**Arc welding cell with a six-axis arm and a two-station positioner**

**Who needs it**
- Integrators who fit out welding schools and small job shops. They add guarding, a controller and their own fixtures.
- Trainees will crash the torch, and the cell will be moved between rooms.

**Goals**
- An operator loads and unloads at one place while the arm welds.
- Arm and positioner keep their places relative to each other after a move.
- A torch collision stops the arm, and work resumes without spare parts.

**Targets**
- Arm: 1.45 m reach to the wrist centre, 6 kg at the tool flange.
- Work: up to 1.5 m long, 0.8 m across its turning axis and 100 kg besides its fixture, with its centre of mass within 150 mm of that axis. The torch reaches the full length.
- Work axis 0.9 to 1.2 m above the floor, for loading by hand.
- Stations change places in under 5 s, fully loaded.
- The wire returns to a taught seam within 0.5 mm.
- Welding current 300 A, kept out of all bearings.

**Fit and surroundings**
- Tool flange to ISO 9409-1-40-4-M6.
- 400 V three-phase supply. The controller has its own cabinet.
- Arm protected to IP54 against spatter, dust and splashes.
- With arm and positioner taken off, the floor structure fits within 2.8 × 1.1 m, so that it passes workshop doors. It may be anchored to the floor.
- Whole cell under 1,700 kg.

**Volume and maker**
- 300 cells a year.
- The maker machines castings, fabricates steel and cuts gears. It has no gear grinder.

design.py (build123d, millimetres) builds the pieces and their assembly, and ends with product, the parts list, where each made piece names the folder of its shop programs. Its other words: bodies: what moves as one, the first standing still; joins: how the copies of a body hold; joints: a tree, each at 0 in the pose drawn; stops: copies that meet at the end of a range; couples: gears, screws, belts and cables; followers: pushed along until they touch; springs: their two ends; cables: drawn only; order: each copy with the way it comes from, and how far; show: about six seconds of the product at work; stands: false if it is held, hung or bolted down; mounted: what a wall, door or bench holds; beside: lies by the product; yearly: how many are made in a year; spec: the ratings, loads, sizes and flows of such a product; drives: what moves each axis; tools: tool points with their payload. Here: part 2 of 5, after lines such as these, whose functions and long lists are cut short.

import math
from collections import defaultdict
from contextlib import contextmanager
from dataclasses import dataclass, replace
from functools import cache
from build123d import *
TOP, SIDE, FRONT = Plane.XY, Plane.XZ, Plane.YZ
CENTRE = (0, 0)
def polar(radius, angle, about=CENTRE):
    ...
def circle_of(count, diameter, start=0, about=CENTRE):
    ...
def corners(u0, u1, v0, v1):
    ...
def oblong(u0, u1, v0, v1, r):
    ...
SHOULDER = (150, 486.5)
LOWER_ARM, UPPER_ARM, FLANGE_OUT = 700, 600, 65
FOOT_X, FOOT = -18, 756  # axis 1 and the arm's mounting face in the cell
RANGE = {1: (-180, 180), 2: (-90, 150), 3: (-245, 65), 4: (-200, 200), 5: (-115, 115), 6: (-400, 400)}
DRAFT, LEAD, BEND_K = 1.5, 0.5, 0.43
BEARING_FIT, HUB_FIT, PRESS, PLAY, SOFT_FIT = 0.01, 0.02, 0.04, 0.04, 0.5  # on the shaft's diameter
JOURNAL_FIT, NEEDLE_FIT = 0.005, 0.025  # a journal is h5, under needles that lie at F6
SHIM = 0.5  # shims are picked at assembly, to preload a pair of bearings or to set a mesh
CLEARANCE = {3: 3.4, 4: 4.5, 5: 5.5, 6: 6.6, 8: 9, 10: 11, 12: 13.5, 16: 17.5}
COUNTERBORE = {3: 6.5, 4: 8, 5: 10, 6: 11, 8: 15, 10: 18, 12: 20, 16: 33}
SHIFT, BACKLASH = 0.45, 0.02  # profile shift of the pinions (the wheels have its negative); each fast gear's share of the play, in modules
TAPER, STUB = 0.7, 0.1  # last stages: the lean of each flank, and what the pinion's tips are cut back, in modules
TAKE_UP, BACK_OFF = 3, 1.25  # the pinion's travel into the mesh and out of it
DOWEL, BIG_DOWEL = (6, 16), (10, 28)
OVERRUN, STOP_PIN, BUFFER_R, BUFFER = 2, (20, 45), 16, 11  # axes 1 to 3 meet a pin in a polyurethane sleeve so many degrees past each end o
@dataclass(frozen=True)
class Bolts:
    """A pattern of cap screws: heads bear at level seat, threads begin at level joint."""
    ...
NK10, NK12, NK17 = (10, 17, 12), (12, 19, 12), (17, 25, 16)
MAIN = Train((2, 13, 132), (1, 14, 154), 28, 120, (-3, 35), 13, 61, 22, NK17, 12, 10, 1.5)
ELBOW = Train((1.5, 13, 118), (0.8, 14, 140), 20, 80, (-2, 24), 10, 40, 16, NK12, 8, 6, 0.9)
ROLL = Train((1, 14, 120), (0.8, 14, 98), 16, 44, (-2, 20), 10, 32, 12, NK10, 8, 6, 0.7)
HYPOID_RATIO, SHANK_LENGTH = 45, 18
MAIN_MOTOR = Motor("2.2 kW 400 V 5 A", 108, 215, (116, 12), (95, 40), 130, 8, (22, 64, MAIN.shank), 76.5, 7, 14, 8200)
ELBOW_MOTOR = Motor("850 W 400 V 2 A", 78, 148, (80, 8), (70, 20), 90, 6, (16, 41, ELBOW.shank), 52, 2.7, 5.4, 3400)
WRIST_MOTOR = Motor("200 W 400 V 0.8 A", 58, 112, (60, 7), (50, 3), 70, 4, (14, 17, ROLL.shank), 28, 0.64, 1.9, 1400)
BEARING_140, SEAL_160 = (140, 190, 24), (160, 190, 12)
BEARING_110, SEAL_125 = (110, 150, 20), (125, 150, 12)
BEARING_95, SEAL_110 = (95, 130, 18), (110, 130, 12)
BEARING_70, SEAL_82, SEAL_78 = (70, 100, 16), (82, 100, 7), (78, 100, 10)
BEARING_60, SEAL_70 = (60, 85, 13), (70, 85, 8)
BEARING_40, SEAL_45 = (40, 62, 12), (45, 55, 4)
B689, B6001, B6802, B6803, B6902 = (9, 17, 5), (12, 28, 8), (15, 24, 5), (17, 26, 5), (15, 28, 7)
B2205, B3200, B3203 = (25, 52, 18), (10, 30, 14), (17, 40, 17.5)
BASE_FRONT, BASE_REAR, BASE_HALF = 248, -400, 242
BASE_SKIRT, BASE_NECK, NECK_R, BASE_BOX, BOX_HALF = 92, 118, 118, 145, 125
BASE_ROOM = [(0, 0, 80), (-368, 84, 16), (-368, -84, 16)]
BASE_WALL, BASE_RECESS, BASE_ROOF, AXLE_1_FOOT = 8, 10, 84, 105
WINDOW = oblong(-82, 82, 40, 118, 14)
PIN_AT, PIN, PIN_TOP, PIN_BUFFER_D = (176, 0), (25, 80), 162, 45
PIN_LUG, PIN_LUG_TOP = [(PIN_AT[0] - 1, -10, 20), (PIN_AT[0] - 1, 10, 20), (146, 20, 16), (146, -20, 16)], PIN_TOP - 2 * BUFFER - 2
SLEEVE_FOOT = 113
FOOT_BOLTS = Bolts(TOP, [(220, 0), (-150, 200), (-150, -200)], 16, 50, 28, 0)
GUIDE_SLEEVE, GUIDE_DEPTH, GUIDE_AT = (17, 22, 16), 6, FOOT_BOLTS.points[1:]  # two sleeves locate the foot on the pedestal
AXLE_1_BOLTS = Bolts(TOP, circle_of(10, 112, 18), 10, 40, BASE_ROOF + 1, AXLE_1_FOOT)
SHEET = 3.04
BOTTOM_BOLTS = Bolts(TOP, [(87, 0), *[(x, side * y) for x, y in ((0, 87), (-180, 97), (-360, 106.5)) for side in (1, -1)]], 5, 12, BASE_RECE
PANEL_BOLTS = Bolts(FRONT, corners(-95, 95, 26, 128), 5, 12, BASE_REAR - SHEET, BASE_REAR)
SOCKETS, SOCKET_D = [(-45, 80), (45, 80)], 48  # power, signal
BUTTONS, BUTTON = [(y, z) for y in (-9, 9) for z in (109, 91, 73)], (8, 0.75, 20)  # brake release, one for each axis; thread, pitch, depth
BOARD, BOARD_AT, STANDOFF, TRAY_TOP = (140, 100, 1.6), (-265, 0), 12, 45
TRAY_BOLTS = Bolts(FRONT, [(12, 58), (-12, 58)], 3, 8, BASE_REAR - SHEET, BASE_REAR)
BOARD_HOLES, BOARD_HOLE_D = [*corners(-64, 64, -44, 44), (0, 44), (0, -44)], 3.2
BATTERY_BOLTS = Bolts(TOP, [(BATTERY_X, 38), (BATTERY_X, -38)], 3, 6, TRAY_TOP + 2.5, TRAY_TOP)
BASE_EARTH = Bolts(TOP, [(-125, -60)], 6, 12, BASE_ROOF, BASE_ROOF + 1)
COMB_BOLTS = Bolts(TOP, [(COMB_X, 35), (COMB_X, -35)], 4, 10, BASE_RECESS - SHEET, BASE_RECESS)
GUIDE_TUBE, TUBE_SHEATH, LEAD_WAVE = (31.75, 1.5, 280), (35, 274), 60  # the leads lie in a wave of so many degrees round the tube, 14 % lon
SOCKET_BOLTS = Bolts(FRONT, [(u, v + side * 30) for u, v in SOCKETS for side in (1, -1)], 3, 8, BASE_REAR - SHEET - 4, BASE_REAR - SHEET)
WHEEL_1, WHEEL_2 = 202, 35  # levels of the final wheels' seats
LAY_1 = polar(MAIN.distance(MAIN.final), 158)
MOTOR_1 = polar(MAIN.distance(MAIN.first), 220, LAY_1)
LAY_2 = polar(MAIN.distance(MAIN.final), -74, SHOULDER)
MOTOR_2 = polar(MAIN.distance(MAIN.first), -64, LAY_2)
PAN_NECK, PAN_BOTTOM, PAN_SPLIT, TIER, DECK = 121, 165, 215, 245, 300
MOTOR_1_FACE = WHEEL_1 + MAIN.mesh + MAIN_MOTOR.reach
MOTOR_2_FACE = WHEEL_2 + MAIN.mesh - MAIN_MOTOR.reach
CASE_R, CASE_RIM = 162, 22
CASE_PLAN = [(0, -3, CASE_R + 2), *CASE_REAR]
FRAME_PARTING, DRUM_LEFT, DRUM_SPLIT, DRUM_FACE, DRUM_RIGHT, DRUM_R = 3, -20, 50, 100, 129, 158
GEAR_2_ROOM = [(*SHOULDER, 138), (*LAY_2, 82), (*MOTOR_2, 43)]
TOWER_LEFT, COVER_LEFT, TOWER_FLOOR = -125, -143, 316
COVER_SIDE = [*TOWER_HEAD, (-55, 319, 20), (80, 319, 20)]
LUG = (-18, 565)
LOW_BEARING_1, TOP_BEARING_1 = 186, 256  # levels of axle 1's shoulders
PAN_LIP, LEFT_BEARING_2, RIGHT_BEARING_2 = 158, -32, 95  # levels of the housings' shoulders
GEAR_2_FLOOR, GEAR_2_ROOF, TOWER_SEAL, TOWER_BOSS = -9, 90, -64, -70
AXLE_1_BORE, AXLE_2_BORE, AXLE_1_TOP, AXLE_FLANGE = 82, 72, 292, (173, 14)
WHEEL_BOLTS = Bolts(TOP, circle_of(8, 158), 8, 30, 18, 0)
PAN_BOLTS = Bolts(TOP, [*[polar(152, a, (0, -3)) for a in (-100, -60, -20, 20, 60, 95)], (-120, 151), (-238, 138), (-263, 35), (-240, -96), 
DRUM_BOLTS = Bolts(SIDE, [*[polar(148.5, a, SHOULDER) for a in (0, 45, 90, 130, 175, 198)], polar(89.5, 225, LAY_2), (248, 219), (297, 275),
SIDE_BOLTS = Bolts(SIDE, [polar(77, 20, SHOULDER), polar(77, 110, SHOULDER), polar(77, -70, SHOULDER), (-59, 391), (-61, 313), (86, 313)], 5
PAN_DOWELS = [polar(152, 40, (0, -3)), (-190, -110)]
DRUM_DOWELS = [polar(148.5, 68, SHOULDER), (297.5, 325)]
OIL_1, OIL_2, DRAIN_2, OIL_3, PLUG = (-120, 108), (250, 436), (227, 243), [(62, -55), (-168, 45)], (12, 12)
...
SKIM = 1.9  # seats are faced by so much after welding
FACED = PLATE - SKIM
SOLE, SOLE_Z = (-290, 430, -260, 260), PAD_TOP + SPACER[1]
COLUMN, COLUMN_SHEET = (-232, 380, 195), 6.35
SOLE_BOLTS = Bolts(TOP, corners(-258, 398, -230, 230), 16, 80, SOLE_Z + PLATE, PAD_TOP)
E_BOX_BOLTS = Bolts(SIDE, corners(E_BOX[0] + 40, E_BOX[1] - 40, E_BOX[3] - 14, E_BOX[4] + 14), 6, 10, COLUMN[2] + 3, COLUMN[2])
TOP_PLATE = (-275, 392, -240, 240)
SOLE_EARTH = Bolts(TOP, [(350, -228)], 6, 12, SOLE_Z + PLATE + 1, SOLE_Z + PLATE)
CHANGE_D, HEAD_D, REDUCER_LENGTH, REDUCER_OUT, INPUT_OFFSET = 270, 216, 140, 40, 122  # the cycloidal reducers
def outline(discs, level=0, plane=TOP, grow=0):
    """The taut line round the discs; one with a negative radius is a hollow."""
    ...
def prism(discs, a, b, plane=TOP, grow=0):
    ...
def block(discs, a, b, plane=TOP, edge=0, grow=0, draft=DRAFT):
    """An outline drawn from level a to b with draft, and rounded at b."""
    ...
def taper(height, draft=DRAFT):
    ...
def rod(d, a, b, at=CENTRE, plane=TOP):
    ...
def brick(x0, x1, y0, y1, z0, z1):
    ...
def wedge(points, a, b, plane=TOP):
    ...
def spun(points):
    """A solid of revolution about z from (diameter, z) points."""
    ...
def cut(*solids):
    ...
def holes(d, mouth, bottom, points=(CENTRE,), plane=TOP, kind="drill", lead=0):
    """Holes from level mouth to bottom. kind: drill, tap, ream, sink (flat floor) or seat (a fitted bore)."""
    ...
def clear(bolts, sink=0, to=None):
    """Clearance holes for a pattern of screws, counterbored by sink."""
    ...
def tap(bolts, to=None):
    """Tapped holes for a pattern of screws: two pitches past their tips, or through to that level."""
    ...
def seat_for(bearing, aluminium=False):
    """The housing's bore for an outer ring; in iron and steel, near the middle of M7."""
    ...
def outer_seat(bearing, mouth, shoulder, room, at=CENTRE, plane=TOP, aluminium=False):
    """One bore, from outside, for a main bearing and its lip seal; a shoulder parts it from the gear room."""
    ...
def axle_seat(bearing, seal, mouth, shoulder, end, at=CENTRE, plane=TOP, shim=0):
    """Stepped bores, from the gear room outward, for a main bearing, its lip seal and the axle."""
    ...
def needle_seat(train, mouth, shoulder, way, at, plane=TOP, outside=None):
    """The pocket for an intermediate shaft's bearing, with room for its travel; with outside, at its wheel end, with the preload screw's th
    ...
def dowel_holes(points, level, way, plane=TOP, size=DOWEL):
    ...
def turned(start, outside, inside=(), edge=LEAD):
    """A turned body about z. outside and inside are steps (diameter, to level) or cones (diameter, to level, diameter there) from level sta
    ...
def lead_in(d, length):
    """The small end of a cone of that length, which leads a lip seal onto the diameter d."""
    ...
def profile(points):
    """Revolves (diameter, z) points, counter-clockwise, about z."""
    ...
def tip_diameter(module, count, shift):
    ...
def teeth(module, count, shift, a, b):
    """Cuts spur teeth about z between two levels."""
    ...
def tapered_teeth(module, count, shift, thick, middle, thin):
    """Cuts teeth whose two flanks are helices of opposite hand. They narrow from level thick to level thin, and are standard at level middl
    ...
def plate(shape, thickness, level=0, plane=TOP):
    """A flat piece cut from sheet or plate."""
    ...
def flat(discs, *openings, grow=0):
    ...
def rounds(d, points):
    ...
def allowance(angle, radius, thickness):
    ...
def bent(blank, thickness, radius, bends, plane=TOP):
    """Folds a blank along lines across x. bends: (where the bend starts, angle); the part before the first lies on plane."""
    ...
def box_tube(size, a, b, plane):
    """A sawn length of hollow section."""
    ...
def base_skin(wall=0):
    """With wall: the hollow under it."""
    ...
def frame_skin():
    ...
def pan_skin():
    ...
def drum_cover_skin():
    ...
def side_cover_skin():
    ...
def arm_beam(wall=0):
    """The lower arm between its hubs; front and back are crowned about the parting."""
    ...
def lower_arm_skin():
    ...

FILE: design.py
@cache
def elbow_body(wall=0):
    """Housing and cover of the elbow as one body, notched at the lower rear on the left."""
    body = block(ELBOW_SIDE, ELBOW_SPLIT, ELBOW_LEFT + wall, SIDE, ELBOW_EDGE - wall, -wall)
    notch = block(NOTCH, ELBOW_LEFT - 5, NOTCH_FLOOR + wall, SIDE, 6 + wall, wall, 3)
    return (body - notch) & brick(-300, NOSE_SPLIT, -200, 200, -200, 200)


@cache
def gear_3_cover_skin():
    ear = block([(*STOP_3, 22), (*polar(70, STOP_3_ANGLE), 40)], ELBOW_SPLIT, ELBOW_RIGHT, SIDE, 4)
    return block(GEAR_3_ROOM, ELBOW_SPLIT, ELBOW_RIGHT, SIDE, 14, 19) + ear


@cache
def nose_skin():
    right, left = ELBOW_HALF, ELBOW_HALF - taper(ELBOW_SPLIT - ELBOW_LEFT - ELBOW_EDGE)
    rim = [(-ELBOW_LEFT - ELBOW_EDGE, left - ELBOW_EDGE, ELBOW_EDGE), (12 - ELBOW_SPLIT, right - 12, 12), (12 - ELBOW_SPLIT, 12 - right, 12), (-ELBOW_LEFT - ELBOW_EDGE, ELBOW_EDGE - left, ELBOW_EDGE)]
    rows = [(NOSE_SPLIT, 0), (153, 0.17), (171, 0.47), (189, 0.96)]  # level, share of the way from the rim to a circle
    dome = Solid.make_loft([outline([(u * (1 - k), v * (1 - k), r + (NOSE_R + 8 - r) * k) for u, v, r in rim], x, FRONT) for x, k in rows])
    ribs = [block([(y, -RIB_HALF, 5), (y, RIB_HALF, 5)], crest - 20, crest, FRONT, 2, draft=5) for y, crest in NOSE_RIBS]
    return dome + block([(0, 0, NOSE_R)], 180, NOSE_FRONT, FRONT, 4, draft=3) + ribs


def tube_body(wall=0):
    """The arm tube about z: a slim cone that ends in the wrist's collar."""
    rows = [(r - wall, 0, z) for z, r in TUBE_ROWS]
    neck = rows[-1][0]
    rest = [(neck - 6, TUBE_FRONT - 18), (0, TUBE_FRONT - 18)] if wall else [(neck + 1, TUBE_FRONT - COLLAR), (COLLAR_D / 2, TUBE_FRONT - COLLAR), (COLLAR_D / 2, TUBE_FRONT), (0, TUBE_FRONT)]
    lines = Wire.make_polygon([rows[-1], *[(r, 0, z) for r, z in rest], (0, 0, TUBE_REAR), rows[0]], close=False)
    return Solid.revolve(Face(Wire([Edge.make_spline(rows), *lines.edges()])), 360, Axis.Z)


@cache
def wrist_skin():
    def section(x, width, height, r):
        lean = width - r - taper(height - r)
        half = [(lean, r - height, r), (width - r, 0, r), (lean, height - r, r)]
        return outline([(way * u, way * v, radius) for way in (1, -1) for u, v, radius in half], x, FRONT)
    with BuildPart() as skin:
        add(Solid.make_loft([section(*row) for row in WRIST_ROWS]))
        add(rod(COLLAR_D, WRIST_FACE, WRIST_ROWS[0][0] + 1, plane=FRONT))
        add(rod(2 * CHEEK_R, -CHEEK, CHEEK, plane=SIDE))
        for angle in RANGE[5]:  # scoops for the tool at the ends of the tilt
            cut(Rot(0, angle, 0) * FRONT.location * spun([(0, CHEEK_R + 0.5), (54, CHEEK_R + 0.5), (78, FLANGE_OUT - 2), (80, 120), (0, 120)]))
    return skin.part


# ======== Made pieces: base
@cache
def base_rooms():
    """The hollow round the cable room, and the cable room with its window."""
    ring = base_skin(BASE_WALL) - block(BASE_ROOM, BASE_BOX, BASE_RECESS, grow=17)
    room = block(BASE_ROOM, BASE_RECESS - 1, BASE_ROOF, edge=6) + block(oblong(-380, -145, -86, 86, 14), 20, BASE_BOX - BASE_WALL, edge=6)
    return ring, room, prism(WINDOW, BASE_REAR - 1, -360, FRONT)


def make_base():
    with BuildPart() as base:
        add(base_skin())
        for room in base_rooms():
            cut(room)
        holes(SEAL_160[0] + 2, BASE_NECK, SLEEVE_FOOT, kind="sink")
        holes(BEARING_140[0] + 0.06, SLEEVE_FOOT, AXLE_1_FOOT, kind="seat", lead=LEAD)
        holes(AXLE_1_BORE, AXLE_1_FOOT, BASE_ROOF, kind="sink")
        holes(PIN[0], PIN_LUG_TOP, PIN_TOP - PIN[1], [PIN_AT], kind="ream")
        holes(GUIDE_SLEEVE[1] + PLAY, 0, GUIDE_SLEEVE[2] - GUIDE_DEPTH + 1, GUIDE_AT, kind="seat")
        clear(AXLE_1_BOLTS, 1)
        clear(FOOT_BOLTS, 1)
        tap(BOTTOM_BOLTS)
        tap(PANEL_BOLTS)
        holes(20, BASE_ROOF, BASE_EARTH.joint, BASE_EARTH.points, kind="sink")
        tap(BASE_EARTH)
    return base.part


def make_bottom_plate():
    shape = [(0, 0, BASE_ROOM[0][2] + 13), *[(x + 14, y, r + 13) for x, y, r in BASE_ROOM[1:]]]
    with BuildPart() as bottom:
        plate(flat(shape, *rounds(CLEARANCE[5], BOTTOM_BOLTS.points), *rounds(CLEARANCE[4], COMB_BOLTS.points), *rounds(GUIDE_TUBE[0] - 4, [CENTRE])), SHEET, BOTTOM_BOLTS.seat)
    return bottom.part


def make_guide_tube():
    d, wall, length = GUIDE_TUBE
    with BuildPart() as tube:
        with BuildSketch():
            Circle(d / 2)
            Circle(d / 2 - wall, mode=Mode.SUBTRACT)
        extrude(amount=length)
    return tube.part


def make_connector_plate():
    with BuildPart() as panel:
        plate(flat(oblong(-106, 106, 16, 137, 8), *rounds(CLEARANCE[5], PANEL_BOLTS.points), *rounds(CLEARANCE[3], TRAY_BOLTS.points), *rounds(SOCKET_D - 6, SOCKETS),
                   *rounds(BUTTON[0] + 0.2, BUTTONS)), SHEET, PANEL_BOLTS.seat, FRONT)
        tap(SOCKET_BOLTS, BASE_REAR)
    return panel.part


def make_board_tray():  # board and battery slide out on it with the connector plate
    radius, low = 3, TRAY_TOP - SHEET
    start = -BASE_REAR - radius - SHEET
    side = [(190, -55), (start - 8, -55), (start - 8, -21), (start + allowance(90, radius, SHEET) + 17, -21)]
    with BuildPart() as tray:
        bent(blank(side + [(u, -v) for u, v in side[::-1]], 3), SHEET, radius, [(start, 90)], Plane((0, 0, low), x_dir=(-1, 0, 0), z_dir=(0, 0, 1)))
        holes(3, TRAY_TOP, low, [(BOARD_AT[0] + x, BOARD_AT[1] + y) for x, y in BOARD_HOLES], kind="tap")
        tap(BATTERY_BOLTS, low)
        tap(TRAY_BOLTS, BASE_REAR + SHEET)
    return tray.part


def make_measurement_board():
    with BuildPart() as board:
        with BuildSketch():
            Rectangle(*BOARD[:2])
            with Locations(*BOARD_HOLES):
                Circle(BOARD_HOLE_D / 2, mode=Mode.SUBTRACT)
        extrude(amount=BOARD[2])
    return board.part


# ======== Made pieces: the spur trains of axes 1 to 4
def final_wheel(train, bolts, hub=0):
    module, _, count = train.final
    with BuildPart() as wheel:
        turned(bolts.joint, [(hub, 0)] * bool(hub) + [(tip_diameter(module, count, -SHIFT), train.width)], [(train.seat, train.width)])
        clear(bolts, train.width - bolts.seat)
        tapered_teeth(module, count, -SHIFT, 0, train.width / 2, train.width)
    return wheel.part


def spring_room(train):
    """Levels of the preload spring's two ends, and of the top of its ball."""
    top = train.ends[1] + train.ball / 2 - TAKE_UP
    return top - train.ball - spring_sizes(train)[2], top - train.ball, top


def lay_shaft(train):
    module, count, _ = train.final
    journal = train.needle[0] - JOURNAL_FIT
    with BuildPart() as shaft:
        turned(train.ends[0], [(journal, train.pinion[0]), (tip_diameter(module, count, SHIFT - STUB), train.pinion[1]), (train.lay_seat + PRESS, train.hub_end), (journal, train.ends[1])])
        holes(train.ball + 0.2, train.ends[1], spring_room(train)[0], kind="sink")
        tapered_teeth(module, count, SHIFT, train.pinion[1], train.width / 2, train.pinion[0])
    return shaft.part


def lay_wheel(train):
    module, _, count = train.first
    start, end = train.pinion[1], train.pinion[1] + train.first_width
    with BuildPart() as wheel:
        turned(start, [(tip_diameter(module, count, -SHIFT), end), (2 * train.lay_seat, train.hub_end)], [(train.lay_seat, train.hub_end)])
        teeth(module, count, -SHIFT, start, end)
    return wheel.part


def motor_pinion(train, motor):
    module, count, _ = train.first
    half = train.first_width / 2 + 2
    with BuildPart() as pinion:
        turned(-half, [(tip_diameter(module, count, SHIFT), half), (train.shank + HUB_FIT, motor.reach - motor.shaft[1] + SHANK_LENGTH)])
        teeth(module, count, SHIFT, -half, half)
    return pinion.part


def make_main_wheel():
    return final_wheel(MAIN, WHEEL_BOLTS)


def make_main_lay_shaft():
    return lay_shaft(MAIN)


def make_main_lay_wheel():
    return lay_wheel(MAIN)


def make_main_pinion():
    return motor_pinion(MAIN, MAIN_MOTOR)


def make_elbow_wheel():
    return final_wheel(ELBOW, WHEEL_3_BOLTS)


def make_elbow_lay_shaft():
    return lay_shaft(ELBOW)


def make_elbow_lay_wheel():
    return lay_wheel(ELBOW)


def make_small_pinion():  # axes 3 and 4
    return motor_pinion(ELBOW, ELBOW_MOTOR)


def make_roll_wheel():
    return final_wheel(ROLL, WHEEL_4_BOLTS, BEARING_70[0] + 10)


def make_roll_lay_shaft():
    return lay_shaft(ROLL)


def make_roll_lay_wheel():
    return lay_wheel(ROLL)


def spring_sizes(train):
    """Outside diameter, wire, fitted length, free length and active coils."""
    return 0.95 * train.ball, train.wire, 4 * train.ball, 6 * train.ball, 17


def preload_spring(train):
    outer, wire, length, *_ = spring_sizes(train)
    with BuildPart() as spring:
        profile(corners(outer - 2 * wire, outer, 0, length))
    return spring.part


def make_main_spring():
    return preload_spring(MAIN)


def make_elbow_spring():
    return preload_spring(ELBOW)


def make_roll_spring():
    return preload_spring(ROLL)


def on_axle(bolts, zero, about=CENTRE):
    """A bolt circle in the coordinates of the axle that it goes into."""
    return replace(bolts, plane=TOP, points=[(u - about[0], v - about[1]) for u, v in bolts.points], seat=bolts.seat - zero, joint=bolts.joint - zero)


def make_axle_1():
    (flange, thick), journal, end = AXLE_FLANGE, BEARING_110[0] + BEARING_FIT, AXLE_1_TOP - WHEEL_1
    with BuildPart() as axle:
        turned(AXLE_1_FOOT - WHEEL_1, [(BEARING_140[0] + BEARING_FIT, LOW_BEARING_1 - WHEEL_1), (148, -thick), (flange, 0), (MAIN.seat + PRESS, MAIN.width), (MAIN.seat - 2, TOP_BEARING_1 - WHEEL_1),
                                       (journal, end - 8), (journal, end, lead_in(journal, 8))], [(AXLE_1_BORE, end)], 2 * LEAD)
        tap(WHEEL_BOLTS, -thick)
        tap(on_axle(AXLE_1_BOLTS, WHEEL_1))
    return axle.part


def make_axle_2():
    (flange, thick), journal, end = AXLE_FLANGE, BEARING_110[0] + BEARING_FIT, ARM_BOLTS.joint - WHEEL_2
    with BuildPart() as axle:
        turned(COLLAR_2_BOLTS.joint - WHEEL_2, [(BEARING_95[0] + BEARING_FIT, LEFT_BEARING_2 + 2 - WHEEL_2), (104, -thick), (flange, 0), (MAIN.seat + PRESS, MAIN.width), (MAIN.seat - 2, RIGHT_BEARING_2 - 2 - WHEEL_2), (journal, end)],
               [(AXLE_2_BORE, end)])
        tap(on_axle(COLLAR_2_BOLTS, WHEEL_2))
        tap(WHEEL_BOLTS, -thick)
        tap(on_axle(ARM_BOLTS, WHEEL_2))
        dowel_holes(ARM_DOWELS, end, -1)
    return axle.part


def make_axle_3():
    (flange, thick), journal, end = AXLE_3_FLANGE, BEARING_70[0] + BEARING_FIT, ELBOW_BOLTS.joint - WHEEL_3
    with BuildPart() as axle:
        turned(COLLAR_3_BOLTS.joint - WHEEL_3, [(BEARING_60[0] + BEARING_FIT, LEFT_BEARING_3 + 2 - WHEEL_3), (68, -thick), (flange, 0), (ELBOW.seat + PRESS, ELBOW.width), (ELBOW.seat - 2, RIGHT_BEARING_3 - 2 - WHEEL_3), (journal, end)],
               [(AXLE_3_BORE, end)])
        tap(on_axle(COLLAR_3_BOLTS, WHEEL_3))
        tap(WHEEL_3_BOLTS, -thick)
        tap(on_axle(ELBOW_BOLTS, WHEEL_3, (0, LOWER_ARM)))
        dowel_holes(ELBOW_DOWELS, end, -1)
    return axle.part


def seal_sleeve(bearing, seal, length, cone):
    """Pressed on an axle between the inner ring and the next link, which holds the preload; the lip seal runs on it."""
    with BuildPart() as sleeve:
        turned(0, [(seal[0] - 5, 1), (seal[0], length - cone), (seal[0], length, lead_in(seal[0], cone))], [(bearing[0] + BEARING_FIT - PRESS, length)])
    return sleeve.part


def make_seal_sleeve_1():
    return seal_sleeve(BEARING_140, SEAL_160, PAN_LIP - BEARING_140[2] - SHIM - SLEEVE_FOOT, 10)


def make_seal_sleeve_2():
    return seal_sleeve(BEARING_110, SEAL_125, ARM_IN - RIGHT_BEARING_2 - BEARING_110[2] - SHIM, 8)


def make_seal_sleeve_3():
    return seal_sleeve(BEARING_70, SEAL_82, ARM_IN - RIGHT_BEARING_3 - BEARING_70[2] - SHIM, 5.5)


def axle_collar(bearing, seal, bore, bolts, ring, cone):
    """Screwed to an axle's inner end, it holds the inner ring at that level; the lip seal runs on it."""
    start = bolts.seat - bolts.d - 0.5
    with BuildPart() as collar:
        turned(start, [(lead_in(seal[0], cone), start + cone, seal[0]), (seal[0], ring - 1), (seal[0] - 4, ring)], [(bore, bolts.joint), (bearing[0] + 0.06, ring)])
        clear(bolts, bolts.seat - start)
    return collar.part


def make_axle_collar_2():
    return axle_collar(BEARING_95, SEAL_110, AXLE_2_BORE - 2, COLLAR_2_BOLTS, LEFT_BEARING_2 - BEARING_95[2], 7)


def make_axle_collar_3():
    return axle_collar(BEARING_60, SEAL_70, AXLE_3_BORE - 2, COLLAR_3_BOLTS, LEFT_BEARING_3 - BEARING_60[2], 4)


# ======== Made pieces: turning frame
def motor_bolts(motor, at, face, way, plane):
    """A motor's four screws; way is the direction of its shaft along the plane's levels."""
    return Bolts(plane, circle_of(4, motor.circle, 45, at), motor.screw, {8: 25, 6: 16, 4: 12}[motor.screw], face - way * motor.flange[1], face)


MOTOR_BOLTS = {1: motor_bolts(MAIN_MOTOR, MOTOR_1, MOTOR_1_FACE, -1, TOP), 2: motor_bolts(MAIN_MOTOR, MOTOR_2, MOTOR_2_FACE, 1, SIDE),
               3: motor_bolts(ELBOW_MOTOR, MOTOR_3, MOTOR_3_FACE, 1, SIDE), 4: motor_bolts(WRIST_MOTOR, MOTOR_4, BULKHEAD, 1, FRONT),
               **{axis: replace(motor_bolts(WRIST_MOTOR, at, ANGLE_AT, 1, FRONT), length=20) for axis, at in MOTOR_AT.items()}}
PAN_FLOOR, LAY_BOSS_R, DECK_ROOF, TOWER_BACK = PAN_BOTTOM + 12, 24, DECK - 15, -48

@cache
def pan_room():
    bosses = block([(0, 0, 106)], PAN_BOTTOM, LOW_BEARING_1 - 1, edge=3) + block([(*LAY_1, LAY_BOSS_R)], PAN_BOTTOM, WHEEL_1 - 5, edge=3)
    bosses += block([(*DOG_PINS[0], 20), (*DOG_AT, 24), (*DOG_PINS[1], 20)], PAN_BOTTOM, DOG_LEVEL + STOP_PIN[1] + 10, edge=3)
    return block(CASE_PLAN, PAN_SPLIT + 4, PAN_FLOOR, edge=6, grow=-CASE_RIM) - bosses


def make_gear_pan():
    with BuildPart() as pan:
        add(pan_skin())
        cut(pan_room())
        holes(seat_for(BEARING_140), LOW_BEARING_1 - 1, LOW_BEARING_1 - BEARING_140[2], kind="seat", lead=LEAD)
        outer_seat(BEARING_140, PAN_NECK, PAN_LIP, LOW_BEARING_1 - BEARING_140[2])
        holes(STOP_PIN[0], DOG_FACE, DOG_LEVEL + STOP_PIN[1], DOG_PINS, kind="ream")
        holes(10, DOG_FACE, DOG_FACE + 18, [DOG_AT], kind="tap")
        needle_seat(MAIN, WHEEL_1 - 5, WHEEL_1 + MAIN.pinion[0], -1, LAY_1)
        clear(PAN_BOLTS, PAN_BOLTS.seat - PAN_BOTTOM)
        dowel_holes(PAN_DOWELS, PAN_SPLIT, -1)
        holes(PLUG[0], PAN_BOTTOM, PAN_FLOOR, [OIL_1], kind="tap")
    return pan.part


def make_stop_dog():
    length, half, thick = DOG
    with BuildPart() as dog:
        with BuildSketch(mode=Mode.PRIVATE) as shape:
            SlotCenterPoint((length / 2, 0), (length, 0), 2 * half)
            Circle(DOG_EYE)
        plate(shape.face(), thick)
        holes(21, 0, DOG_SINK, kind="sink")
        holes(DOG_SCREW[0], DOG_SINK, thick, kind="ream")
    return dog.part


@cache
def frame_rooms():
    """The gear rooms of axes 1 and 2, and the cable room behind the side cover."""
    lay, motor = (*LAY_1, 83), (*MOTOR_1, 53)
    gear_1 = block(CASE_PLAN, PAN_SPLIT - 4, TIER - 11, edge=3, grow=-CASE_RIM) + block([(0, 0, 79), lay, motor], PAN_SPLIT, TOP_BEARING_1 - 1, edge=3)
    gear_1 += block([lay, motor], PAN_SPLIT, DECK_ROOF, edge=5, grow=-2) - block([(0, 0, 88)], DECK, TIER) - block([(*LAY_1, LAY_BOSS_R)], DECK, WHEEL_1 + MAIN.hub_end + 2, edge=3)
    gear_2 = block(GEAR_2_ROOM, DRUM_SPLIT + 4, 24, SIDE, 3) + block([(*SHOULDER, 132)], 30, GEAR_2_FLOOR, SIDE, 6) - block([(*LAY_2, LAY_BOSS_R)], DRUM_LEFT, WHEEL_2 - 5, SIDE, 3)
    cables = block(COVER_SIDE, TOWER_LEFT - 4, TOWER_BACK, SIDE, 3, -13, 0.5) - [rod(16, TOWER_LEFT - 5, 0, p, SIDE) for p in SIDE_BOLTS.points]
    cables -= rod(BEARING_95[1] + 28, TOWER_BOSS, 0, SHOULDER, SIDE)
    cables += block([(-42, 374, 14), (-46, TOWER_FLOOR + 10, 10), (42, TOWER_FLOOR + 10, 10), (0, 368, 12)], TOWER_BACK - 10, DRUM_SPLIT - 10, SIDE, 4, draft=0.5)
    return gear_1, gear_2, cables


def make_frame():
    with BuildPart() as frame:
        add(frame_skin())
        for room in frame_rooms():
            cut(room)
        axle_seat(BEARING_110, SEAL_110, TOP_BEARING_1 - 1, TOP_BEARING_1, AXLE_1_TOP + 1, shim=SHIM)
        holes(AXLE_1_BORE - 6, AXLE_1_TOP + 1, TOWER_FLOOR + 4, kind="sink")
        needle_seat(MAIN, WHEEL_1 + MAIN.hub_end + 2, WHEEL_1 + MAIN.hub_end, 1, LAY_1, outside=DECK)
        holes(MAIN_MOTOR.pilot[0], MOTOR_1_FACE, DECK_ROOF - 5, [MOTOR_1], kind="seat", lead=LEAD)
        outer_seat(BEARING_95, TOWER_BOSS, LEFT_BEARING_2, GEAR_2_FLOOR, SHOULDER, SIDE)
        needle_seat(MAIN, WHEEL_2 - 5, WHEEL_2 + MAIN.pinion[0], -1, LAY_2, SIDE)
        holes(MAIN_MOTOR.pilot[0], MOTOR_2_FACE, 12, [MOTOR_2], SIDE, "seat", LEAD)
        holes(78, 12, 24, [MOTOR_2], SIDE, "sink")
        for bolts in (PAN_BOLTS, DRUM_BOLTS, SIDE_BOLTS, MOTOR_BOLTS[1], MOTOR_BOLTS[2], SPOOL_ARM_BOLTS):
            tap(bolts)
        dowel_holes(PAN_DOWELS, PAN_SPLIT, 1)
        dowel_holes(DRUM_DOWELS, DRUM_SPLIT, -1, SIDE)
        holes(PLUG[0], DECK, DECK_ROOF, [OIL_1], kind="tap")
        holes(PLUG[0], DRUM_LEFT, GEAR_2_FLOOR, [OIL_2], SIDE, "tap")
        holes(6, TOWER_BACK, TOWER_BACK + 11, [CLIP_AT], SIDE, "tap")
        holes(LEAD_OUT_D, -78, -54, [LEAD_OUT_1], FRONT)
        holes(LEAD_OUT_D, 104, 80, [LEAD_OUT_2], FRONT)
    return frame.part


@cache
def drum_cover_room():
    return block(GEAR_2_ROOM, DRUM_SPLIT - 4, GEAR_2_ROOF, SIDE, 5)


def make_shoulder_gear_cover():
    floor, hub = GEAR_2_ROOF, WHEEL_2 + MAIN.hub_end
    with BuildPart() as cover:
        add(drum_cover_skin())
        cut(drum_cover_room())
        outer_seat(BEARING_110, DRUM_RIGHT, RIGHT_BEARING_2, floor, SHOULDER, SIDE, aluminium=True)
        needle_seat(MAIN, floor, hub, 1, LAY_2, SIDE, DRUM_RIGHT)
        clear(DRUM_BOLTS, DRUM_FACE + 1 - DRUM_BOLTS.seat)
        dowel_holes(DRUM_DOWELS, DRUM_SPLIT, 1, SIDE)
        holes(24, DRUM_SPLIT, DRUM_SPLIT + 18, [LUG], SIDE)
        holes(PLUG[0], DRUM_FACE, floor, [DRAIN_2], SIDE, "tap")
    return cover.part


@cache
def side_cover_room():
    return block(COVER_SIDE, TOWER_LEFT + 4, COVER_LEFT + SHELL, SIDE, 3, -12) - [block([(*p, 9)], COVER_LEFT, TOWER_LEFT + 5, SIDE) for p in SIDE_BOLTS.points]


def make_side_cover():
    with BuildPart() as cover:
        add(side_cover_skin())
        cut(side_cover_room())
        clear(SIDE_BOLTS, SIDE_BOLTS.seat - COVER_LEFT)
    return cover.part


# ======== Made pieces: lower arm
@cache
def lower_arm_room():
    room = arm_beam(ARM_WALL) & brick(-100, 100, -300, 0, 40, LOWER_ARM - 40)
    for z in (0, LOWER_ARM):
        room = room - rod(ARM_MOUTH + 14, 0, ARM_FLOOR, (0, z), SIDE) + rod(ARM_MOUTH, ARM_FLOOR, ARM_OUT, (0, z), SIDE)
    return room - block([(*STOP_2, LUG_R)], ARM_IN, ARM_IN + 34, SIDE, 3)


def make_lower_arm():
    with BuildPart() as arm:
        add(lower_arm_skin())
        cut(lower_arm_room())
        for z, bolts, pins, journal, bore in ((0, ARM_BOLTS, ARM_DOWELS, BEARING_110[0], AXLE_2_BORE), (LOWER_ARM, ELBOW_BOLTS, ELBOW_DOWELS, BEARING_70[0], AXLE_3_BORE)):
            holes(journal + 0.06, ARM_IN, bolts.joint, [(0, z)], SIDE, "seat", LEAD)
            holes(bore - 2, bolts.joint, ARM_FLOOR, [(0, z)], SIDE, "sink")
            holes(RING_D[z > 0] + 1, ARM_FLOOR, RING_SEAT, [(0, z)], SIDE, "sink")
            holes(CLEARANCE[bolts.d], RING_SEAT, bolts.joint, bolts.points, SIDE)
            dowel_holes([(u, z + v) for u, v in pins], bolts.joint, 1, SIDE)
            tap(replace(CAP_BOLTS, plane=Plane(SIDE * Pos(0, z, ARM_OUT))))
        holes(HATCH_D + 6, ARM_IN, HATCH_FACE, [HATCH], SIDE, "sink")
        holes(HATCH_D, HATCH_FACE, ARM_FLOOR, [HATCH], SIDE, "sink")
        holes(8, DAMPER_FACE, DAMPER_FACE - 20, [DAMPER_AT], FRONT, "tap")
        holes(STOP_PIN[0], ARM_IN, ARM_IN + STOP_PIN[1] - 2 * BUFFER, [STOP_2], SIDE, "ream")
        holes(COUNTERBORE[8], ARM_CLIP_FACE - 2, ARM_CLIP_FACE, [HATCH], SIDE, "sink")
        holes(6, ARM_OUT - 7, ARM_CLIP_FACE - 2, [HATCH], SIDE, "tap")
    return arm.part


def make_shoulder_ring():
    return slab([(0, 0, RING_D[0] / 2)], RING_SHEET, *rounds(AXLE_2_BORE - 2, [CENTRE]), *rounds(CLEARANCE[ARM_BOLTS.d], ARM_BOLTS.points))


def make_elbow_ring():
    return slab([(0, 0, RING_D[1] / 2)], RING_SHEET, *rounds(AXLE_3_BORE - 2, [CENTRE]), *rounds(CLEARANCE[ELBOW_BOLTS.d], on_axle(ELBOW_BOLTS, 0, (0, LOWER_ARM)).points))


def make_arm_cap():
    rim = 2 * ARM_HUBS[1] - 4
    with BuildPart() as cap:
        profile([(0, -2), (ARM_MOUTH - 4, -2), (ARM_MOUTH - 3, -1.5), (ARM_MOUTH - 3, 0), (rim, 0), (rim, 2.5), (rim - 1, 3), (116, 3), (104, 7), (0, 7)])
        clear(CAP_BOLTS)
    return cap.part


# ======== Made pieces: elbow
def under_hood():
    return brick(-300, BULKHEAD, -ELBOW_SEAM, 200, -200, 200)


@cache
def elbow_rooms():
    gear_3 = block(GEAR_3_ROOM, ELBOW_SPLIT + 4, WHEEL_3 - 4, SIDE, 3) + block([(0, 0, 70)], WHEEL_3, GEAR_3_FLOOR, SIDE, 3)
    return gear_3, block(GEAR_4_ROOM, NOSE_SPLIT + 4, GEAR_4_FLOOR, FRONT, 3)


def make_elbow_housing():
    with BuildPart() as housing:
        add(elbow_body())
        cut(under_hood(), *elbow_rooms())
        outer_seat(BEARING_60, ELBOW_SEAM, LEFT_BEARING_3, GEAR_3_FLOOR, plane=SIDE, aluminium=True)
        needle_seat(ELBOW, WHEEL_3 - 4, WHEEL_3 + ELBOW.pinion[0], -1, LAY_3, SIDE)
        holes(108, ELBOW_SEAM, MOTOR_3_FACE, [MOTOR_3], SIDE, "sink")
        holes(ELBOW_MOTOR.pilot[0], MOTOR_3_FACE, WHEEL_3 - 4, [MOTOR_3], SIDE, "seat", LEAD)
        holes(BACKING_RING[1] + 2, GEAR_4_FLOOR, BULKHEAD_FRONT, plane=FRONT, kind="sink")
        holes(seat_for(BEARING_40, aluminium=True), BULKHEAD_FRONT, BULKHEAD_FRONT - BEARING_40[2], plane=FRONT, kind="seat", lead=LEAD)
        holes(SEAL_45[1], BULKHEAD_FRONT - BEARING_40[2], BULKHEAD, plane=FRONT, kind="seat", lead=LEAD)
        needle_seat(ROLL, GEAR_4_FLOOR, WHEEL_4 - ROLL.hub_end, -1, LAY_4, FRONT, BULKHEAD)
        holes(WRIST_MOTOR.pilot[0], BULKHEAD, BULKHEAD + 4, [MOTOR_4], FRONT, "seat")
        holes(18, GEAR_4_FLOOR, BULKHEAD + 4, [MOTOR_4], FRONT)
        for bolts in (GEAR_3_BOLTS, NOSE_BOLTS, BACKING_BOLTS, HOOD_BOLTS, ANGLE_BOLTS, MOTOR_BOLTS[3], MOTOR_BOLTS[4]):
            tap(bolts)
        dowel_holes(GEAR_3_DOWELS, ELBOW_SPLIT, -1, SIDE)
        dowel_holes(NOSE_DOWELS, NOSE_SPLIT, -1, FRONT)
    return housing.part


@cache
def gear_3_cover_room():
    return block(GEAR_3_ROOM, ELBOW_SPLIT - 4, GEAR_3_ROOF, SIDE, 3) - block([(0, 0, 60)], ELBOW_RIGHT, GEAR_3_BOSS, SIDE)


def make_elbow_gear_cover():
    floor, hub = GEAR_3_ROOF, WHEEL_3 + ELBOW.hub_end
    with BuildPart() as cover:
        add(gear_3_cover_skin())
        cut(gear_3_cover_room())
        outer_seat(BEARING_70, ELBOW_RIGHT, RIGHT_BEARING_3, GEAR_3_BOSS, plane=SIDE, aluminium=True)
        holes(STOP_PIN[0], ELBOW_RIGHT, ELBOW_RIGHT + BUFFER - STOP_PIN[1], [STOP_3], SIDE, "ream")
        needle_seat(ELBOW, floor, hub, 1, LAY_3, SIDE, ELBOW_RIGHT)
        clear(GEAR_3_BOLTS, ELBOW_RIGHT - GEAR_3_BOLTS.seat)
        dowel_holes(GEAR_3_DOWELS, ELBOW_SPLIT, 1, SIDE)
        holes(PLUG[0], ELBOW_RIGHT, floor, OIL_3, SIDE, "tap")
    return cover.part


@cache
def hood_skin():
    return (elbow_body() & under_hood()) + [rod(22, ELBOW_LEFT + 1, FEEDER_ARM_BOLTS.joint, p, SIDE) for p in FEEDER_ARM_BOLTS.points]


@cache
def hood_room():
    pillars = [rod(24, ELBOW_LEFT, ELBOW_SEAM + 1, p, SIDE) for p in HOOD_BOLTS.points]
    bosses = [block([(*p, 11)], ELBOW_LEFT, ELBOW_LEFT + 20, SIDE, 3) for p in FEEDER_ARM_BOLTS.points]
    return elbow_body(SHELL) - pillars - bosses


def make_elbow_hood():
    with BuildPart() as hood:
        add(hood_skin())
        cut(hood_room())
        clear(HOOD_BOLTS, HOOD_BOLTS.seat - ELBOW_LEFT - 3)
        tap(FEEDER_ARM_BOLTS)
    return hood.part


@cache
def nose_room():
    return block([GEAR_4_ROOM[0], (*LAY_4, 17)], NOSE_SPLIT - 4, WHEEL_4 + 4, FRONT, 3) + block([(0, 0, 54)], WHEEL_4, WHEEL_4_HUB - 1, FRONT, 2)


def make_elbow_nose():
    with BuildPart() as nose:
        add(nose_skin())
        cut(nose_room())
        outer_seat(BEARING_70, NOSE_FRONT, FRONT_BEARING_4, WHEEL_4_HUB - 1, plane=FRONT, aluminium=True)
        needle_seat(ROLL, WHEEL_4 + 4, WHEEL_4 - ROLL.pinion[0], 1, LAY_4, FRONT)
        clear(NOSE_BOLTS, 44)
        dowel_holes(NOSE_DOWELS, NOSE_SPLIT, 1, FRONT)
    return nose.part


def make_backing_ring():
    bore, outside = BACKING_RING
    return slab([(0, 0, outside / 2)], SHEET, *rounds(bore, [CENTRE]), *rounds(CLEARANCE[BACKING_BOLTS.d], BACKING_BOLTS.points))


def make_motor_angle():
    foot, upright, wall, length = ANGLE
    with BuildPart() as angle:
        with BuildSketch(Plane((ANGLE_AT, -ELBOW_SEAM, 0))):
            Rectangle(foot, wall, align=Align.MIN)
            Rectangle(wall, upright, align=Align.MIN)
        extrude(amount=length / 2, both=True)
        holes(WRIST_MOTOR.pilot[0] + 2 * BELT_TAKE_UP, ANGLE_AT, ANGLE_AT + wall, MOTOR_AT.values(), FRONT, "sink", LEAD)
        for axis in MOTOR_AT:
            holes(WRIST_MOTOR.screw + 2 * BELT_TAKE_UP, ANGLE_AT, ANGLE_AT + wall, MOTOR_BOLTS[axis].points, FRONT)
        holes(CLEARANCE[6], ANGLE_BOLTS.joint, ANGLE_BOLTS.seat, ANGLE_BOLTS.points, SIDE)
    return angle.part


PULLEY_RIM, PULLEY_GROOVE = (33, 1.5), (3.175, 2.2)  # HTD 5M


def pulley(level, start, outside, inside=()):
    width, depth = PULLEY_GROOVE
    with BuildPart() as wheel:
        turned(start, outside, inside, 0.3)
        with BuildSketch(TOP.offset(level)):
            with PolarLocations(PULLEY_D / 2, PULLEY_TEETH):
                SlotOverall(2 * depth, width)
        extrude(amount=PULLEY_WIDTH, mode=Mode.SUBTRACT)
    return wheel.part


def motor_pulley(level):
    d, length, bore = WRIST_MOTOR.shaft
    end = ANGLE_AT + length
    return pulley(level, end - SHANK_LENGTH + 1, [(bore + HUB_FIT, end), (d, level - PULLEY_RIM[1]), (PULLEY_RIM[0], level), (PULLEY_D, level + PULLEY_WIDTH)])


def make_motor_pulley_5():
    return motor_pulley(BELT_LEVEL[5])


def make_motor_pulley_6():
    return motor_pulley(BELT_LEVEL[6])


def shaft_pulley(level, hub, inside):
    end = level + PULLEY_WIDTH
    return pulley(level, level, [(PULLEY_D, end), (PULLEY_RIM[0], end + PULLEY_RIM[1]), *hub], inside)


def make_shaft_pulley_5():
    inside = [(seat_for(B689), BELT_LEVEL[5] + B689[2]), (OUTER_SHAFT[0] - 1.5, OUTER_SHAFT[2]), (OUTER_SHAFT[0] - HUB_FIT, SPINDLE_REAR)]
    return shaft_pulley(BELT_LEVEL[5], [(24, SPINDLE_REAR - 1), (18, SPINDLE_REAR)], inside)


def make_shaft_pulley_6():
    return shaft_pulley(BELT_LEVEL[6], [(15, BELT_LEVEL[5] - 0.5), (11.5, BELT_LEVEL[5])], [(INNER_SHAFT[0] - BEARING_FIT, BELT_LEVEL[5])])


# ======== Made pieces: arm tube
def make_tube_spindle():
    end, journal, shoulder, track = TUBE_REAR + SPIGOT, BEARING_40[0] + BEARING_FIT, FRONT_BEARING_4 + BEARING_70[2], SEAL_78[0]
    with BuildPart() as spindle:
        turned(SPINDLE_REAR, [(journal, GEAR_4_FLOOR), (ROLL.seat - 1, WHEEL_4 - ROLL.width), (ROLL.seat + PRESS, WHEEL_4_HUB), (BEARING_70[0] + BEARING_FIT, shoulder),
                              (lead_in(track, 2), shoulder + 2, track), (track, NOSE_FRONT + 2), (2 * TUBE_ROWS[0][1], TUBE_REAR), (TUBE_PILOT - PLAY, end)],
               [(seat_for(B6802), SPINDLE_REAR + B6802[2]), (21, end)])
        clear(TUBE_BOLTS, TUBE_BOLTS.seat - NOSE_FRONT - 2)
        tap(replace(WHEEL_4_BOLTS, seat=WHEEL_4 - WHEEL_4_BOLTS.seat, joint=WHEEL_4_HUB))
        tap(COLLAR_4_BOLTS)
    return spindle.part


def make_spindle_collar():  # draws the rear inner ring up against its shim, and goes into the lip seal cone first
    track, end = SEAL_45[0], BULKHEAD_FRONT - BEARING_40[2] - SHIM
    with BuildPart() as collar:
        turned(COLLAR_4_BOLTS.seat, [(track, end - 2), (track, end, lead_in(track, 2))], [(B6802[1] + 1.5, SPINDLE_REAR), (BEARING_40[0] + 0.06, end)], 0.3)
        clear(COLLAR_4_BOLTS)
    return collar.part


@cache
def tube_room():
    return (tube_body(6) & rod(200, TUBE_REAR + 26, TUBE_FRONT)) + rod(TUBE_PILOT - 5, TUBE_REAR, TUBE_REAR + 27)


def make_arm_tube():
    floor = TUBE_FRONT - B6802[2] - SHAFT_FLOAT
    with BuildPart() as tube:
        add(tube_body())
        cut(tube_room())
        holes(TUBE_PILOT, TUBE_REAR, TUBE_REAR + SPIGOT + 1, kind="seat", lead=LEAD)
        holes(seat_for(B6802), TUBE_FRONT, floor, kind="seat", lead=LEAD)
        holes(21, floor, TUBE_FRONT - 18)
        outer, inner = (prism(O_RING_PATH, TUBE_FRONT - GROOVE[1], TUBE_FRONT, grow=side * GROOVE[0] / 2) for side in (1, -1))
        cut(outer - inner)
        tap(TUBE_BOLTS)
        clear(on_axle(WRIST_BOLTS, -UPPER_ARM))
        dowel_holes(WRIST_DOWELS, TUBE_FRONT, -1)
    return tube.part


def drive_shaft(d, stock, bore, rear, a, b, front):
    """Ground journals with a lead-in at both ends, and shoulders at levels a and b."""
    journal = d + BEARING_FIT
    with BuildPart() as shaft:
        profile([(bore, rear), (stock - 1, rear), (journal, rear + 1), (journal, a), (stock, a), (stock, b), (journal, b), (journal, front - 1), (stock - 1, front), (bore, front)])
    return shaft.part


def make_outer_shaft():
    d, bore, rear, front = OUTER_SHAFT
    return drive_shaft(d, OUTER_STOCK, bore, rear, SPINDLE_REAR + B6802[2], TUBE_FRONT - B6802[2], front)


def make_inner_shaft():
    d, rear, front = INNER_SHAFT
    return drive_shaft(d, INNER_STOCK, 0, rear, BELT_LEVEL[5] + B689[2], CENTRE_GEAR[5] - B689[2], front)


SPUR_TIP, SPUR_WIDTH, SPUR_LENGTH = tip_diameter(*SPUR, 0), 9, 23


def centre_gear(start, hub, inside):
    with BuildPart() as gear:
        turned(start, [(hub, -SPUR_WIDTH), (SPUR_TIP, 0)], inside, 0.3)
        teeth(*SPUR, 0, -SPUR_WIDTH, 0)
    return gear.part


def make_centre_gear_5():
    return centre_gear(TUBE_FRONT - CENTRE_GEAR[5], 18, [(OUTER_SHAFT[0] - HUB_FIT, -HUB_LIP), (seat_for(B689), 0)])


def make_centre_gear_6():
    return centre_gear(CENTRE_GEAR[5] - CENTRE_GEAR[6], 11.5, [(INNER_SHAFT[0] - BEARING_FIT, 0)])


def make_side_gear():
    with BuildPart() as gear:
        turned(0, [(16, 1), (SPUR_TIP, 1 + SPUR_WIDTH), (17, SPUR_LENGTH)], [(B3200[0] - HUB_FIT, SPUR_LENGTH)], 0.3)
        teeth(*SPUR, 0, 1, 1 + SPUR_WIDTH)
    return gear.part


# ======== Made pieces: wrist
SPUR_ROOM = [(0, 0, 18), (*SIDE_SHAFT[6], 18), (*SIDE_SHAFT[5], 18)]
TILT_SEAL, FLANGE_SEAL, SEAL_LEDGE = (DRUM_D, WRIST_BORE, 5), (20, 28, 4), SLOT + 3
FRONT_BEARING_6, REAR_BEARING_6, MITRE_FRONT, MITRE_BACK, TIE_SEAT = 28, -25.5, 13.5, 21, 45
MITRE_STUB = (10, -8, 12)  # the flange is drawn onto the mitre gear's shaft by its own screw, and the fit holds 50 N m; diameter, levels


def wrist_slot(reach=70):
    """The way of the flange's neck between the cheeks."""
    end = RANGE[5][1]
    tip = polar(reach, end, polar(SLOT, end + 90))
    return wedge([(-SLOT / math.sin(math.radians(end)), 0), (tip[0], -tip[1]), (reach, -tip[1]), (reach, tip[1]), tip], -SLOT, SLOT, SIDE)


def make_wrist_housing():
    with BuildPart() as fork:
        add(wrist_skin())
        cut(wrist_slot(), prism(SPUR_ROOM, WRIST_FACE, SPUR_FLOOR, FRONT))
        for side in (1, -1):
            holes(WRIST_BORE, side * CHEEK, side * SEAL_LEDGE, plane=SIDE, kind="seat", lead=LEAD)
            tap(replace(CHEEK_BOLTS, plane=SIDE, seat=side * CHEEK_BOLTS.seat, joint=side * CHEEK))
        holes(DRUM_D + 1, SEAL_LEDGE, -SEAL_LEDGE, plane=SIDE, kind="sink")
        holes(seat_for(B3200), SPUR_FLOOR, PINION_SEAT + B3200[2], SIDE_SHAFT.values(), FRONT, "seat", LEAD)
        holes(22, PINION_SEAT + B3200[2], PINION_SEAT + B3200[2] + 1, SIDE_SHAFT.values(), FRONT, "sink")
        holes(NK12[1] - HUB_FIT, PINION_SEAT + B3200[2] + 1, PINION_NOSE, SIDE_SHAFT.values(), FRONT, "seat", LEAD)
        holes(15, PINION_NOSE, -37, SIDE_SHAFT.values(), FRONT)
        holes(RETAINER[0] + 1, SPUR_FLOOR, PINION_SEAT, RETAINER_BOLT.points, FRONT, "sink")
        tap(RETAINER_BOLT)
        tap(WRIST_BOLTS)
        dowel_holes(WRIST_DOWELS, WRIST_FACE, 1, FRONT)
    return fork.part


def make_bearing_retainer():
    return slab([(0, 0, RETAINER[0] / 2)], RETAINER[1], *rounds(CLEARANCE[RETAINER_BOLT.d], [CENTRE]))


def spacer_ring(bore, outside, length):
    with BuildPart() as spacer:
        turned(0, [(outside, length)], [(bore + 0.2, length)], 0.3)
    return spacer.part


def make_gear_spacer():
    return spacer_ring(B3200[0], 16, PINION_SEAT - SPUR_FLOOR)


def make_mitre_spacer():
    return spacer_ring(B6001[0], 16, -REAR_BEARING_6 - MITRE_BACK)


def make_wrist_cover():
    rim, pilot, boss, floor = 2 * CHEEK_R, WRIST_BORE - HUB_FIT, TILT_ROOM - 1, TRUNNION + B3203[2]
    with BuildPart() as cover:
        profile([(0, TRUNNION), (boss, TRUNNION), (boss, CHEEK - 3), (pilot - 1, CHEEK - 3), (pilot, CHEEK - 2.5), (pilot, CHEEK),
                 (rim, CHEEK), (rim, CHEEK + 2.6), (rim - 0.8, CHEEK + 3), (89, CHEEK + 3), (78, CHEEK + 8), (48, CHEEK + 8), (44, CHEEK + 10), (0, CHEEK + 10)])
        holes(seat_for(B3203, aluminium=True), TRUNNION, floor, kind="seat", lead=LEAD)
        holes(32, floor, floor + 0.5, kind="sink")
        clear(CHEEK_BOLTS)
    return cover.part

def make_tilt_housing():
    """Turned about the tilt axis, z; the flange shaft lies along x."""
    inner, outer = TILT_FLOOR
    front, rim = FRONT_BEARING_6 + B6803[2], DRUM_D / 2
    with BuildPart() as tilt:
        drum = [(lead_in(DRUM_D, 2.5), -inner + 0.5, DRUM_D), (DRUM_D, inner - 0.5), (DRUM_D, inner + 2, lead_in(DRUM_D, 2.5))]
        turned(-outer, [(TILT_HUB, -inner - 2), *drum, (TILT_HUB, outer)], [(seat_for(B6902), -MITRE_BACK), (24, -inner), (TILT_ROOM, outer)])
        holes(FLANGE_SEAL[1], rim, front, plane=FRONT, kind="seat")
        holes(seat_for(B6803), front, FRONT_BEARING_6, plane=FRONT, kind="seat")
        holes(23, FRONT_BEARING_6, 20, plane=FRONT)
        holes(seat_for(B6001), -rim, REAR_BEARING_6, plane=FRONT, kind="seat")
        holes(23, REAR_BEARING_6, -20, plane=FRONT)
        tap(TILT_BOLTS)
    return tilt.part


TRUNNION_STEPS = [(TILT_HUB, CROWN), (TILT_ROOM + BEARING_FIT, CROWN + 2.5), (23, TRUNNION - SHIM), (B3203[0] + BEARING_FIT, TRUNNION + B3203[2] - 0.5)]


def make_cross_shaft():
    """Its double-row bearing holds it upright in the right cover, so that it carries that side of the tilt housing."""
    flange = TILT_FLOOR[1] + SHIM
    with BuildPart() as shaft:
        turned(MITRE_FRONT, [(B6001[0] + BEARING_FIT, MITRE_BACK), (B6902[0] + BEARING_FIT, flange), *TRUNNION_STEPS], edge=0.3)
        tap(CROWN_BOLTS, flange)
    return shaft.part


def make_tilt_trunnion():
    with BuildPart() as trunnion:
        turned(TILT_FLOOR[1] - SPIGOT, [(TILT_ROOM + BEARING_FIT, TILT_FLOOR[1]), *TRUNNION_STEPS], edge=0.3)
        holes(CLEARANCE[TILT_BOLTS.d], CROWN, TILT_BOLTS.joint, TILT_BOLTS.points)
    return trunnion.part


def make_mitre_shaft():
    (d, shoulder, end), head = MITRE_STUB, REAR_BEARING_6 - B6001[2]
    with BuildPart() as shaft:
        turned(head - 1.5, [(16, head), (B6001[0] + BEARING_FIT, shoulder), (d + HUB_FIT, end)], edge=0.3)
        holes(5, end, end - 14, kind="tap")
    return shaft.part


def make_tool_flange():  # its face: ISO 9409-1-40-4-M6
    with BuildPart() as flange:
        turned(MITRE_STUB[1], [(B6803[0] - 1, FRONT_BEARING_6), (B6803[0] + BEARING_FIT, FRONT_BEARING_6 + B6803[2]), (FLANGE_SEAL[0], FLANGE_OUT - 10), (50, FLANGE_OUT)],
               [(CLEARANCE[5], TIE_SEAT), (COUNTERBORE[5], FLANGE_OUT - 5), (25, FLANGE_OUT)])
        tap(TOOL_BOLTS, FLANGE_OUT - 10)
        holes(MITRE_STUB[0], MITRE_STUB[1], MITRE_STUB[2] + 1, kind="ream")
        holes(6, FLANGE_OUT, FLANGE_OUT - 10, [TOOL_PIN], kind="ream")
    return flange.part


# ======== Made pieces: mounts of the welding equipment
def make_torch_adapter():  # mates with ISO 9409-1-40-4-M6
    end = FLANGE_OUT + ADAPTER[1]
    with BuildPart() as adapter:
        turned(FLANGE_OUT - SPIGOT, [(25 - PLAY, FLANGE_OUT), (ADAPTER[0], end)])
        clear(TOOL_BOLTS, end - TOOL_BOLTS.seat)
        tap(SENSOR_BOLTS, FLANGE_OUT)
        holes(6, end, FLANGE_OUT, [TOOL_PIN], kind="ream")
    return adapter.part


def blank(points, radius, *openings):
    """A flat blank from its corners."""
    face = Face(Wire.make_polygon(points))
    return Face(face.fillet_2d(radius, face.vertices()).outer_wire(), [outline(o) for o in openings])


def make_torch_holder():
    half, slot = SENSOR[0] / 2, TORCH_D / 2 + 1
    centre = HOLDER_BEND + allowance(TORCH_LEAN, HOLDER_RADIUS, HOLDER_SHEET) + HOLDER_REACH
    side = [(-half, -half), (centre + 22, -half), (centre + 22, -slot), (centre - slot, -slot)]
    screws = rounds(CLEARANCE[5], [*HOLDER_BOLTS.points, *[(centre + u, v) for u, v in TORCH_BOLTS.points]])
    with BuildPart() as holder:
        bent(blank(side + [(u, -v) for u, v in side[::-1]], 8, *screws), HOLDER_SHEET, HOLDER_RADIUS, [(HOLDER_BEND, TORCH_LEAN)])
        holes(DOWEL[0], HOLDER_SHEET, 0, HOLDER_DOWELS, kind="ream")
    return holder.part


FEED = Pos(*FEEDER_AT) * Rot(0, -FEEDER_TILT, 0)


def make_feeder_bracket():
    radius, side = 6, BRACKET_SIDE
    leg = Plane(FEED * Plane((0, side, 0), x_dir=(0, 0, 1), z_dir=(0, -1, 0)).location)
    start = -radius - BRACKET_SHEET
    middle = 2 * start + allowance(90, radius, BRACKET_SHEET) + side
    screws = [tuple(leg.to_local_coords(SIDE.from_local_coords(p)))[:2] for p in FEEDER_ARM_BOLTS.points] + [(middle - y, -x) for x, y in FEEDER_BOLTS.points]
    shape = blank([(-242, -136), (middle + 92, -136), (middle + 92, 100), (-60, 100), (-242, -105)], 10, *rounds(CLEARANCE[8], screws), [(-48, -78, 8), (-48, 45, 8), (-135, -72, 8)])
    with BuildPart() as bracket:
        bent(shape, BRACKET_SHEET, radius, [(start, 90)], leg)
        holes(HOSE_STUD[0], 0, BRACKET_SHEET, [(HOSE_CLAMP_Z, -x) for x in HOSE_CLAMPS], leg, "tap")
    return bracket.part


def make_spool_bracket():
    radius = 12
    start, low = SPOOL_AT[1] - radius - SPOOL_SHEET, SPOOL_ARM_BOLTS.joint
    down = start + allowance(90, radius, SPOOL_SHEET) + low - radius
    screws = [(y, -x) for x, y in SPOOL_ARM_BOLTS.points] + [(down - z, -x) for x, z in SPOOL_BOLTS.points]
    shape = blank([(68, 204), (150, 204), (262, 270), (262, 395), (down - 205, 395), (down - 205, 505), (250, 505), (68, 285)], 10,
                  *rounds(CLEARANCE[10], screws), *rounds(CLEARANCE[8], [(y, -x) for x, y in JUNCTION_BOLTS.points]))
    with BuildPart() as bracket:
        bent(shape, SPOOL_SHEET, radius, [(start, -90)], Plane((0, 0, low), x_dir=(0, 1, 0), z_dir=(0, 0, 1)))
    return bracket.part


# ======== Made pieces: floor frame and pedestal
def slab(discs, thickness, *openings, taps=()):
    """A plate with cut openings and holes tapped through from above."""
    with BuildPart() as piece:
        plate(flat(discs, *openings), thickness)
        for d, points in taps:
            holes(d, thickness, 0, points, kind="tap")
    return piece.part


def faced_plate(shape, under=False):
    """A plate that is faced after welding, on top or underneath."""
    plate(shape, PLATE)
    split(bisect_by=TOP.offset(SKIM if under else FACED), keep=Keep.TOP if under else Keep.BOTTOM)


def centred(width, length, radius=4):
    return oblong(-width / 2, width / 2, -length / 2, length / 2, radius)


def sawn(size, length):
    with BuildPart() as tube:
        box_tube(size, -length / 2, length / 2, TOP)
    return tube.part


def u_blank(leg, width, thickness, radius):
    """For a U of these outside sizes: its bends, and the length and middle of its blank."""
    first, arc = leg - radius - thickness, allowance(90, radius, thickness)
    second = first + arc + width - 2 * (radius + thickness)
    return [(first, 90), (second, 90)], second + arc + first, (first + arc + second) / 2


def make_rail():
    return sawn(RAIL, RAIL_X[1] - RAIL_X[0])


def make_rail_cap():
    return slab(centred(RAIL[0] - 4, RAIL[1] - 4, 8), RAIL[2])


def make_tie():
    return sawn(TIE, BETWEEN_RAILS)


def make_floor_foot():
    return slab(centred(*FOOT_PLATE[:2]), FOOT_PLATE[2], *rounds(18, [(0, 72)]))


def make_deck_plate():
    return slab(oblong(*DECK_X, -PAD_HALF, PAD_HALF, 4), RAIL[2])


def make_pedestal_pad():
    return slab(oblong(*PAD_X, -PAD_HALF, PAD_HALF, 8), PAD_T, oblong(-200, 340, -180, 180, 40), taps=[(SOLE_BOLTS.d, SOLE_BOLTS.points)])


def make_pedestal_spacer():
    with BuildPart() as spacer:
        turned(0, [SPACER], [(CLEARANCE[16], SPACER[1])], 1)
    return spacer.part


def make_pedestal_sole():
    with BuildPart() as sole:
        plate(flat(oblong(*SOLE, 20), oblong(-170, 320, -135, 135, 40), *rounds(CLEARANCE[16], SOLE_BOLTS.points)), PLATE)
        tap(on_axle(SOLE_EARTH, SOLE_Z))
    return sole.part


def make_pedestal_shell():
    """Half of the column; its sides are the front and back of the pedestal."""
    rear, front, half = COLUMN
    bends, length, middle = u_blank(half, front - rear, COLUMN_SHEET, 10)
    height, centre = FOOT - FACED - PLATE - SOLE_Z, (rear + front) / 2
    with BuildPart() as shell:
        bent(Face(Wire.make_polygon(corners(0, length, -height, 0))), COLUMN_SHEET, 10, bends, Plane((rear - centre, 0, 0), x_dir=(0, -1, 0), z_dir=(1, 0, 0)))
        tap(replace(E_BOX_BOLTS, points=[(x - centre, z - SOLE_Z - PLATE) for x, z in E_BOX_BOLTS.points]), half - COLUMN_SHEET)
    return shell.part


def make_pedestal_top():
    feet = [(FOOT_X - x, y) for x, y in FOOT_BOLTS.points]
    with BuildPart() as top:
        faced_plate(flat(oblong(*TOP_PLATE, 60), *rounds(140, [(FOOT_X, 0)])))
        holes(FOOT_BOLTS.d, FACED, 0, feet, kind="tap")
        holes(GUIDE_SLEEVE[1], FACED, FACED - GUIDE_DEPTH, feet[1:], kind="seat")
    return top.part


# ======== Made pieces: positioner
def reducer_plan(d):
    """The body of a reducer whose flange is d across."""
    return [(0, 0, d / 2 - 24), (-46, -INPUT_OFFSET - 46, 14), (46, -INPUT_OFFSET - 46, 14)]
